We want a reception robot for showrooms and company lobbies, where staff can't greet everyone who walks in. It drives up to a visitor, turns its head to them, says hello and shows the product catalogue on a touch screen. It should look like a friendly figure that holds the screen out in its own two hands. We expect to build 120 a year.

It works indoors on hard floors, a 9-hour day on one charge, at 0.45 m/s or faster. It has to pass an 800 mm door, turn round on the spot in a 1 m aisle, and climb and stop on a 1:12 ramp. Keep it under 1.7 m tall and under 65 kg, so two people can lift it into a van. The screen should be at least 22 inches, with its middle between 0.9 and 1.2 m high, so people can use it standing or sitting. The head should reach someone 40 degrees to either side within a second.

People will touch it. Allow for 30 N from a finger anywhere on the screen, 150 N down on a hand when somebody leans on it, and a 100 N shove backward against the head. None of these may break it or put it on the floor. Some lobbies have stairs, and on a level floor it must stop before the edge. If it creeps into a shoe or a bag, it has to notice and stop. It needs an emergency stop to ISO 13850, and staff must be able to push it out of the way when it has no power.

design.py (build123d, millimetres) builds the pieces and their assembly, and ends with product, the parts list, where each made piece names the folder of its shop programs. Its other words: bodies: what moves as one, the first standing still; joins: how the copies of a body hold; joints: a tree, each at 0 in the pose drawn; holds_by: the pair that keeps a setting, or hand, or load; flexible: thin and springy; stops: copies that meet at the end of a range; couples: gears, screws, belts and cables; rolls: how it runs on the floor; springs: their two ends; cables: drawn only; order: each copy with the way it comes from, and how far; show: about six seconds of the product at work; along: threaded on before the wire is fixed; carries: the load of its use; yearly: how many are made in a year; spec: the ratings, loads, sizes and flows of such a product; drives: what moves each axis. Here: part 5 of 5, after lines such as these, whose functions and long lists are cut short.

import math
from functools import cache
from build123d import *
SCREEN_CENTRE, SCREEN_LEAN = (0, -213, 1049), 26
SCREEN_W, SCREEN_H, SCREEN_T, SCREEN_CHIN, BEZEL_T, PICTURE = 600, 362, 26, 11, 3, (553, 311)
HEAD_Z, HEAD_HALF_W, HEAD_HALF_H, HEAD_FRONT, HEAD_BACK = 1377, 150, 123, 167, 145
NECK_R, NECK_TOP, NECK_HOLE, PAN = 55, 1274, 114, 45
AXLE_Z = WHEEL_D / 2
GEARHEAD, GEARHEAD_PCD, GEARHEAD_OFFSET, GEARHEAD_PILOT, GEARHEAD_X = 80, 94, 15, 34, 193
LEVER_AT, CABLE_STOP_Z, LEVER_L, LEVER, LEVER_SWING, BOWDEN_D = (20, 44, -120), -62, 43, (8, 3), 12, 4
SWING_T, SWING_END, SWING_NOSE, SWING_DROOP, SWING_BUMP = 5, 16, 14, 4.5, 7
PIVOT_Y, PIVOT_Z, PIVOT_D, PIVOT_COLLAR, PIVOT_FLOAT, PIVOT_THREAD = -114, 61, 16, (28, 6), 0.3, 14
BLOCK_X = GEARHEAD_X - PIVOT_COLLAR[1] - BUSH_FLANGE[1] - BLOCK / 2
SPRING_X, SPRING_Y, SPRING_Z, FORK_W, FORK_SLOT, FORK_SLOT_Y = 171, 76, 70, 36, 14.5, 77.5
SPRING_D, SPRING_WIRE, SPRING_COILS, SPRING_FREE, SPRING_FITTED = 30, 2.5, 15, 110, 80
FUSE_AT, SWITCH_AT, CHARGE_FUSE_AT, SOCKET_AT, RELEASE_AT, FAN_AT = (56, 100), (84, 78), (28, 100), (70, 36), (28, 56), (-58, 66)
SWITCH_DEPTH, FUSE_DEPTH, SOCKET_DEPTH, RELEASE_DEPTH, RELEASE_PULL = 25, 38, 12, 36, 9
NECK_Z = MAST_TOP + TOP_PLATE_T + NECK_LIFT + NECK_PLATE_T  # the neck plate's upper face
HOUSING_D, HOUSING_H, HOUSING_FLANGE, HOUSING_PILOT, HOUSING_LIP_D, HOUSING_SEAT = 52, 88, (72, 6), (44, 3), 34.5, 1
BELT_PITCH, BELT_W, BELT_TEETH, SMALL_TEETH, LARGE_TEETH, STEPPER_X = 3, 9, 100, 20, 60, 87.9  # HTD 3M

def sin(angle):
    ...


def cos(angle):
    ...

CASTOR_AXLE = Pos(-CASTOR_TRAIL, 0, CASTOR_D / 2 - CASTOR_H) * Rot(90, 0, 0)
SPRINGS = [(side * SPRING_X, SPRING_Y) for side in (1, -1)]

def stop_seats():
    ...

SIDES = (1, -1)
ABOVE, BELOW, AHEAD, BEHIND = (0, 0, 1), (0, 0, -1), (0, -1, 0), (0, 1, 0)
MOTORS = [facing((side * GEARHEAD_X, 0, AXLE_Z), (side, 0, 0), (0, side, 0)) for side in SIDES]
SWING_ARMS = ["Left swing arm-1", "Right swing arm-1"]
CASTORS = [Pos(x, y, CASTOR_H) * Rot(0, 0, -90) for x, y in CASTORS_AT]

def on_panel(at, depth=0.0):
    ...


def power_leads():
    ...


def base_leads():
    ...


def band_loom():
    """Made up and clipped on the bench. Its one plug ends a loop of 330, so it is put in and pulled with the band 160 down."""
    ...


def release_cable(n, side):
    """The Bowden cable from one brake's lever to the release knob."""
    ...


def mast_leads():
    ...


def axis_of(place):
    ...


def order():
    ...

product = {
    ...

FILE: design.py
    "joints": [
        *({"name": f"{name} swing arm", "type": "hinge", "on": "base", "moves": f"{name} swing arm", "at": [side * BLOCK_X, PIVOT_Y, PIVOT_Z], "axis": [1, 0, 0],
           "range": [-SWING_DROOP, SWING_BUMP]} for name, side in (("left", 1), ("right", -1))),  # a wheel drops where the floor dips
        *({"name": f"{name} wheel", "type": "hinge", "on": f"{name} swing arm", "moves": f"{name} wheel", "at": [side * GEARHEAD_X, 0, AXLE_Z], "axis": [1, 0, 0]}
          for name, side in (("left", 1), ("right", -1))),
        {"name": "head pan", "type": "hinge", "on": "base", "moves": "head", "at": [0, 0, NECK_Z + HOUSING_H], "axis": [0, 0, 1], "range": [-PAN, PAN]},
        {"name": "neck rotor", "type": "hinge", "on": "base", "moves": "neck rotor", "at": [STEPPER_X, 0, NECK_Z], "axis": [0, 0, 1]},
        *({"name": f"castor swivel {n}", "type": "hinge", "on": "base", "moves": f"castor fork {n}",
           "at": list(castor.position), "axis": [0, 0, 1]} for n, castor in enumerate(CASTORS, 1)),
        *({"name": f"castor wheel {n}", "type": "hinge", "on": f"castor fork {n}", "moves": f"castor wheel {n}",
           "at": list((castor * CASTOR_AXLE).position), "axis": [1, 0, 0]} for n, castor in enumerate(CASTORS, 1)),
        *({"name": f"{front}stop button", "type": "slide", "on": "base", "moves": f"{front}stop mushroom", "at": list(seat.position), "axis": [-v for v in axis_of(seat)],
           "range": [0, 5], "holds_by": [f"Stop mushroom-{n}", f"Stop button-{n}"]} for n, (front, seat) in enumerate(zip(("", "front "), stop_seats()), 1)),
        {"name": "brake release", "type": "slide", "on": "base", "moves": "release knob", "at": list(on_panel(RELEASE_AT).position), "axis": list(BEHIND),
         "range": [0, RELEASE_PULL], "holds_by": ["Release knob-1", "Release barrel-1"]},
        *({"name": f"{name} brake lever", "type": "hinge", "on": f"{name} swing arm", "moves": f"{name} brake lever", "at": list((motor * Pos(LEVER_AT)).position),
           "axis": [0, side, 0], "range": [0, LEVER_SWING]} for name, side, motor in zip(("left", "right"), SIDES, MOTORS)),
    ],
    "stops": [{"joint": f"{side} swing arm", "at": angle, "between": [SWING_ARMS[n - 1], f"{stop}-{n}"]}
              for n, side in ((1, "left"), (2, "right")) for angle, stop in ((-SWING_DROOP, "Droop buffer"), (SWING_BUMP, "Bump buffer"))],

    "couples": [{"follows": "neck rotor", "drive": "head pan", "between": ["Small pulley-1", "Large pulley-1"], "belt": "Neck belt-1"},
                *({"follows": f"{side} brake lever", "drive": "brake release", "ratio": LEVER_SWING / RELEASE_PULL, "cable": True} for side in ("left", "right"))],
    "springs": [{"copy": f"Wheel spring-{n}", "from": [f"{side} swing arm", [*SPRINGS[n - 1], SPRING_Z]], "to": ["base", [*SPRINGS[n - 1], SPRING_Z + SPRING_FITTED]]}
                for n, side in ((1, "left"), (2, "right"))],
    # Wheels: 0.191 N m x 50 x 0.85 at 60 rpm, 0.52 m/s; 1.5 times that for seconds.
    # Their brakes close without power: 0.06 N m x 50 at each wheel, where a ramp of 1:12 asks 1.9. They stop it in 106 mm, and the release knob opens them by hand.
    # The drivers ramp its speed at 1 m/s2 and limit the current to 5.7 A. Near an obstacle and in reverse it creeps at 0.04 m/s, and so stops within the bumper's stroke.
    # Downhill it keeps to 0.3 m/s.
    # Head: half of 0.4 N m x 3 in motion, all of it at the peak
    "drives": [
        *({"joint": f"{name} wheel", "by": [f"Gearmotor-{n}", f"Gearmotor shaft-{n}"], "rated": 8, "peak": 12, "speed": 360, "brake": True}
          for n, name in ((1, "left"), (2, "right"))),
        {"joint": "head pan", "by": ["Neck motor-1", "Neck motor shaft-1"], "rated": 0.6, "peak": 1.2, "speed": 60, "brake": False},
    ],
    "rolls": {"along": [0, -1, 0], "wheels": [["left wheel", "Tyre-1"], ["right wheel", "Tyre-2"], *([f"castor wheel {n}", f"Castor wheel-{n}"] for n in (1, 2, 3, 4))]},
    # Rails
    #   24 V, 20 A, 2.5 mm2: battery, fuse, main switch, terminal block; the minus returns from the block to the battery. Each way of the block has its own fuse.
    #   24 V charge, 5 A fuse, 1 mm2: the charging socket feeds the pack's charge port with 2 A. The charger's plug bridges two pins, and the board then lets the relay go.
    #   24 V drive, two ways of 5.7 A peak, 7.5 A fuses, 1.5 mm2: block, one pole of the drive relay each, motor driver.
    #   24 V converter, 5 A fuse, 1 mm2: from the block. It gives 12 V, 6 A, to host and monitor.
    #   24 V board, 5 A fuse, 1 mm2, and 3 A on the board: from the block, to light strip, fan, home switch and the stop line.
    #   24 V stop line, 1.3 A: base board, both stop buttons in series, the release knob's contact, and back to the relay's coil, both brakes, the neck's driver and the wheel drivers' enable.
    #     So either button cuts the drives in two ways and closes the brakes. The board reads both poles of the relay back.
    #   5 V, 1 A: converter on the base board, to its controller and tilt sensor, the encoders, the bump switches and the drop, ultrasonic and visitor sensors. USB 5 V: host to scanner, camera and eyes.
    # Loads and inputs (light strip, fan and speakers have two wires each; the other leads have several cores, the return among them)
    #   Wheel motors, 3.8 A rated: a motor driver each, by a lead of phases and Hall wires through the deck; speed, direction and braking come from the base board.
    #   Brakes, 0.2 A each, wheel encoders, six drop sensors, four bump switches: base board, through the deck's grommets.
    #   Ten ultrasonic sensors on one I2C bus, and the light strip: the band's loom, whose service loop plugs into a coupler on the rear castor beam; from there to the base board.
    #   Fan, visitor sensor and front stop button: base board. Host to base board: serial.
    #   Neck motor, 0.4 A: A4988 on the base board; home switch and rear stop button: base board; all up the mast and out of its rear port.
    #   Monitor (12 V, video, touch) and speakers (the host's amplifier): front port.
    #   Camera with its microphones, and eyes: host, up the whole mast and through the spindle, so that the pan twists 0.9 m of lead.
    "cables": [*power_leads(), *base_leads(), *band_loom(), *mast_leads(), release_cable(1, "left"), release_cable(2, "right")],
    "order": order(),
    "show": [{"light": True, "seconds": 0.4}, {"move": {"roll": 500}, "seconds": 1.5}, {"move": {"head pan": 40}, "seconds": 0.9},
             {"move": {"head pan": -40}, "seconds": 1.6}, {"move": {"head pan": 0, "roll": 0}, "seconds": 1.6}],
    "carries": [{"on": ["Monitor panel-1"], "newtons": 30, "way": [0, cos(SCREEN_LEAN), -sin(SCREEN_LEAN)]}],
    # Backward, on the bumper's rear bow, it resists 144 N m, and the push gives 139. It goes over at 122 N m sideways, 115 forward and 100 toward the front quarters
    "spec": {"size": [SCREEN_W, None, HEAD_Z + HEAD_HALF_H], "grams": 50000, "volts": 24, "run_hours": 9,
             "loads": [{"on": "Hand-1", "newtons": 150, "way": [0, 0, -1]}, {"on": "Head shell-1", "newtons": 100, "way": [0, 1, 0]}]},
}
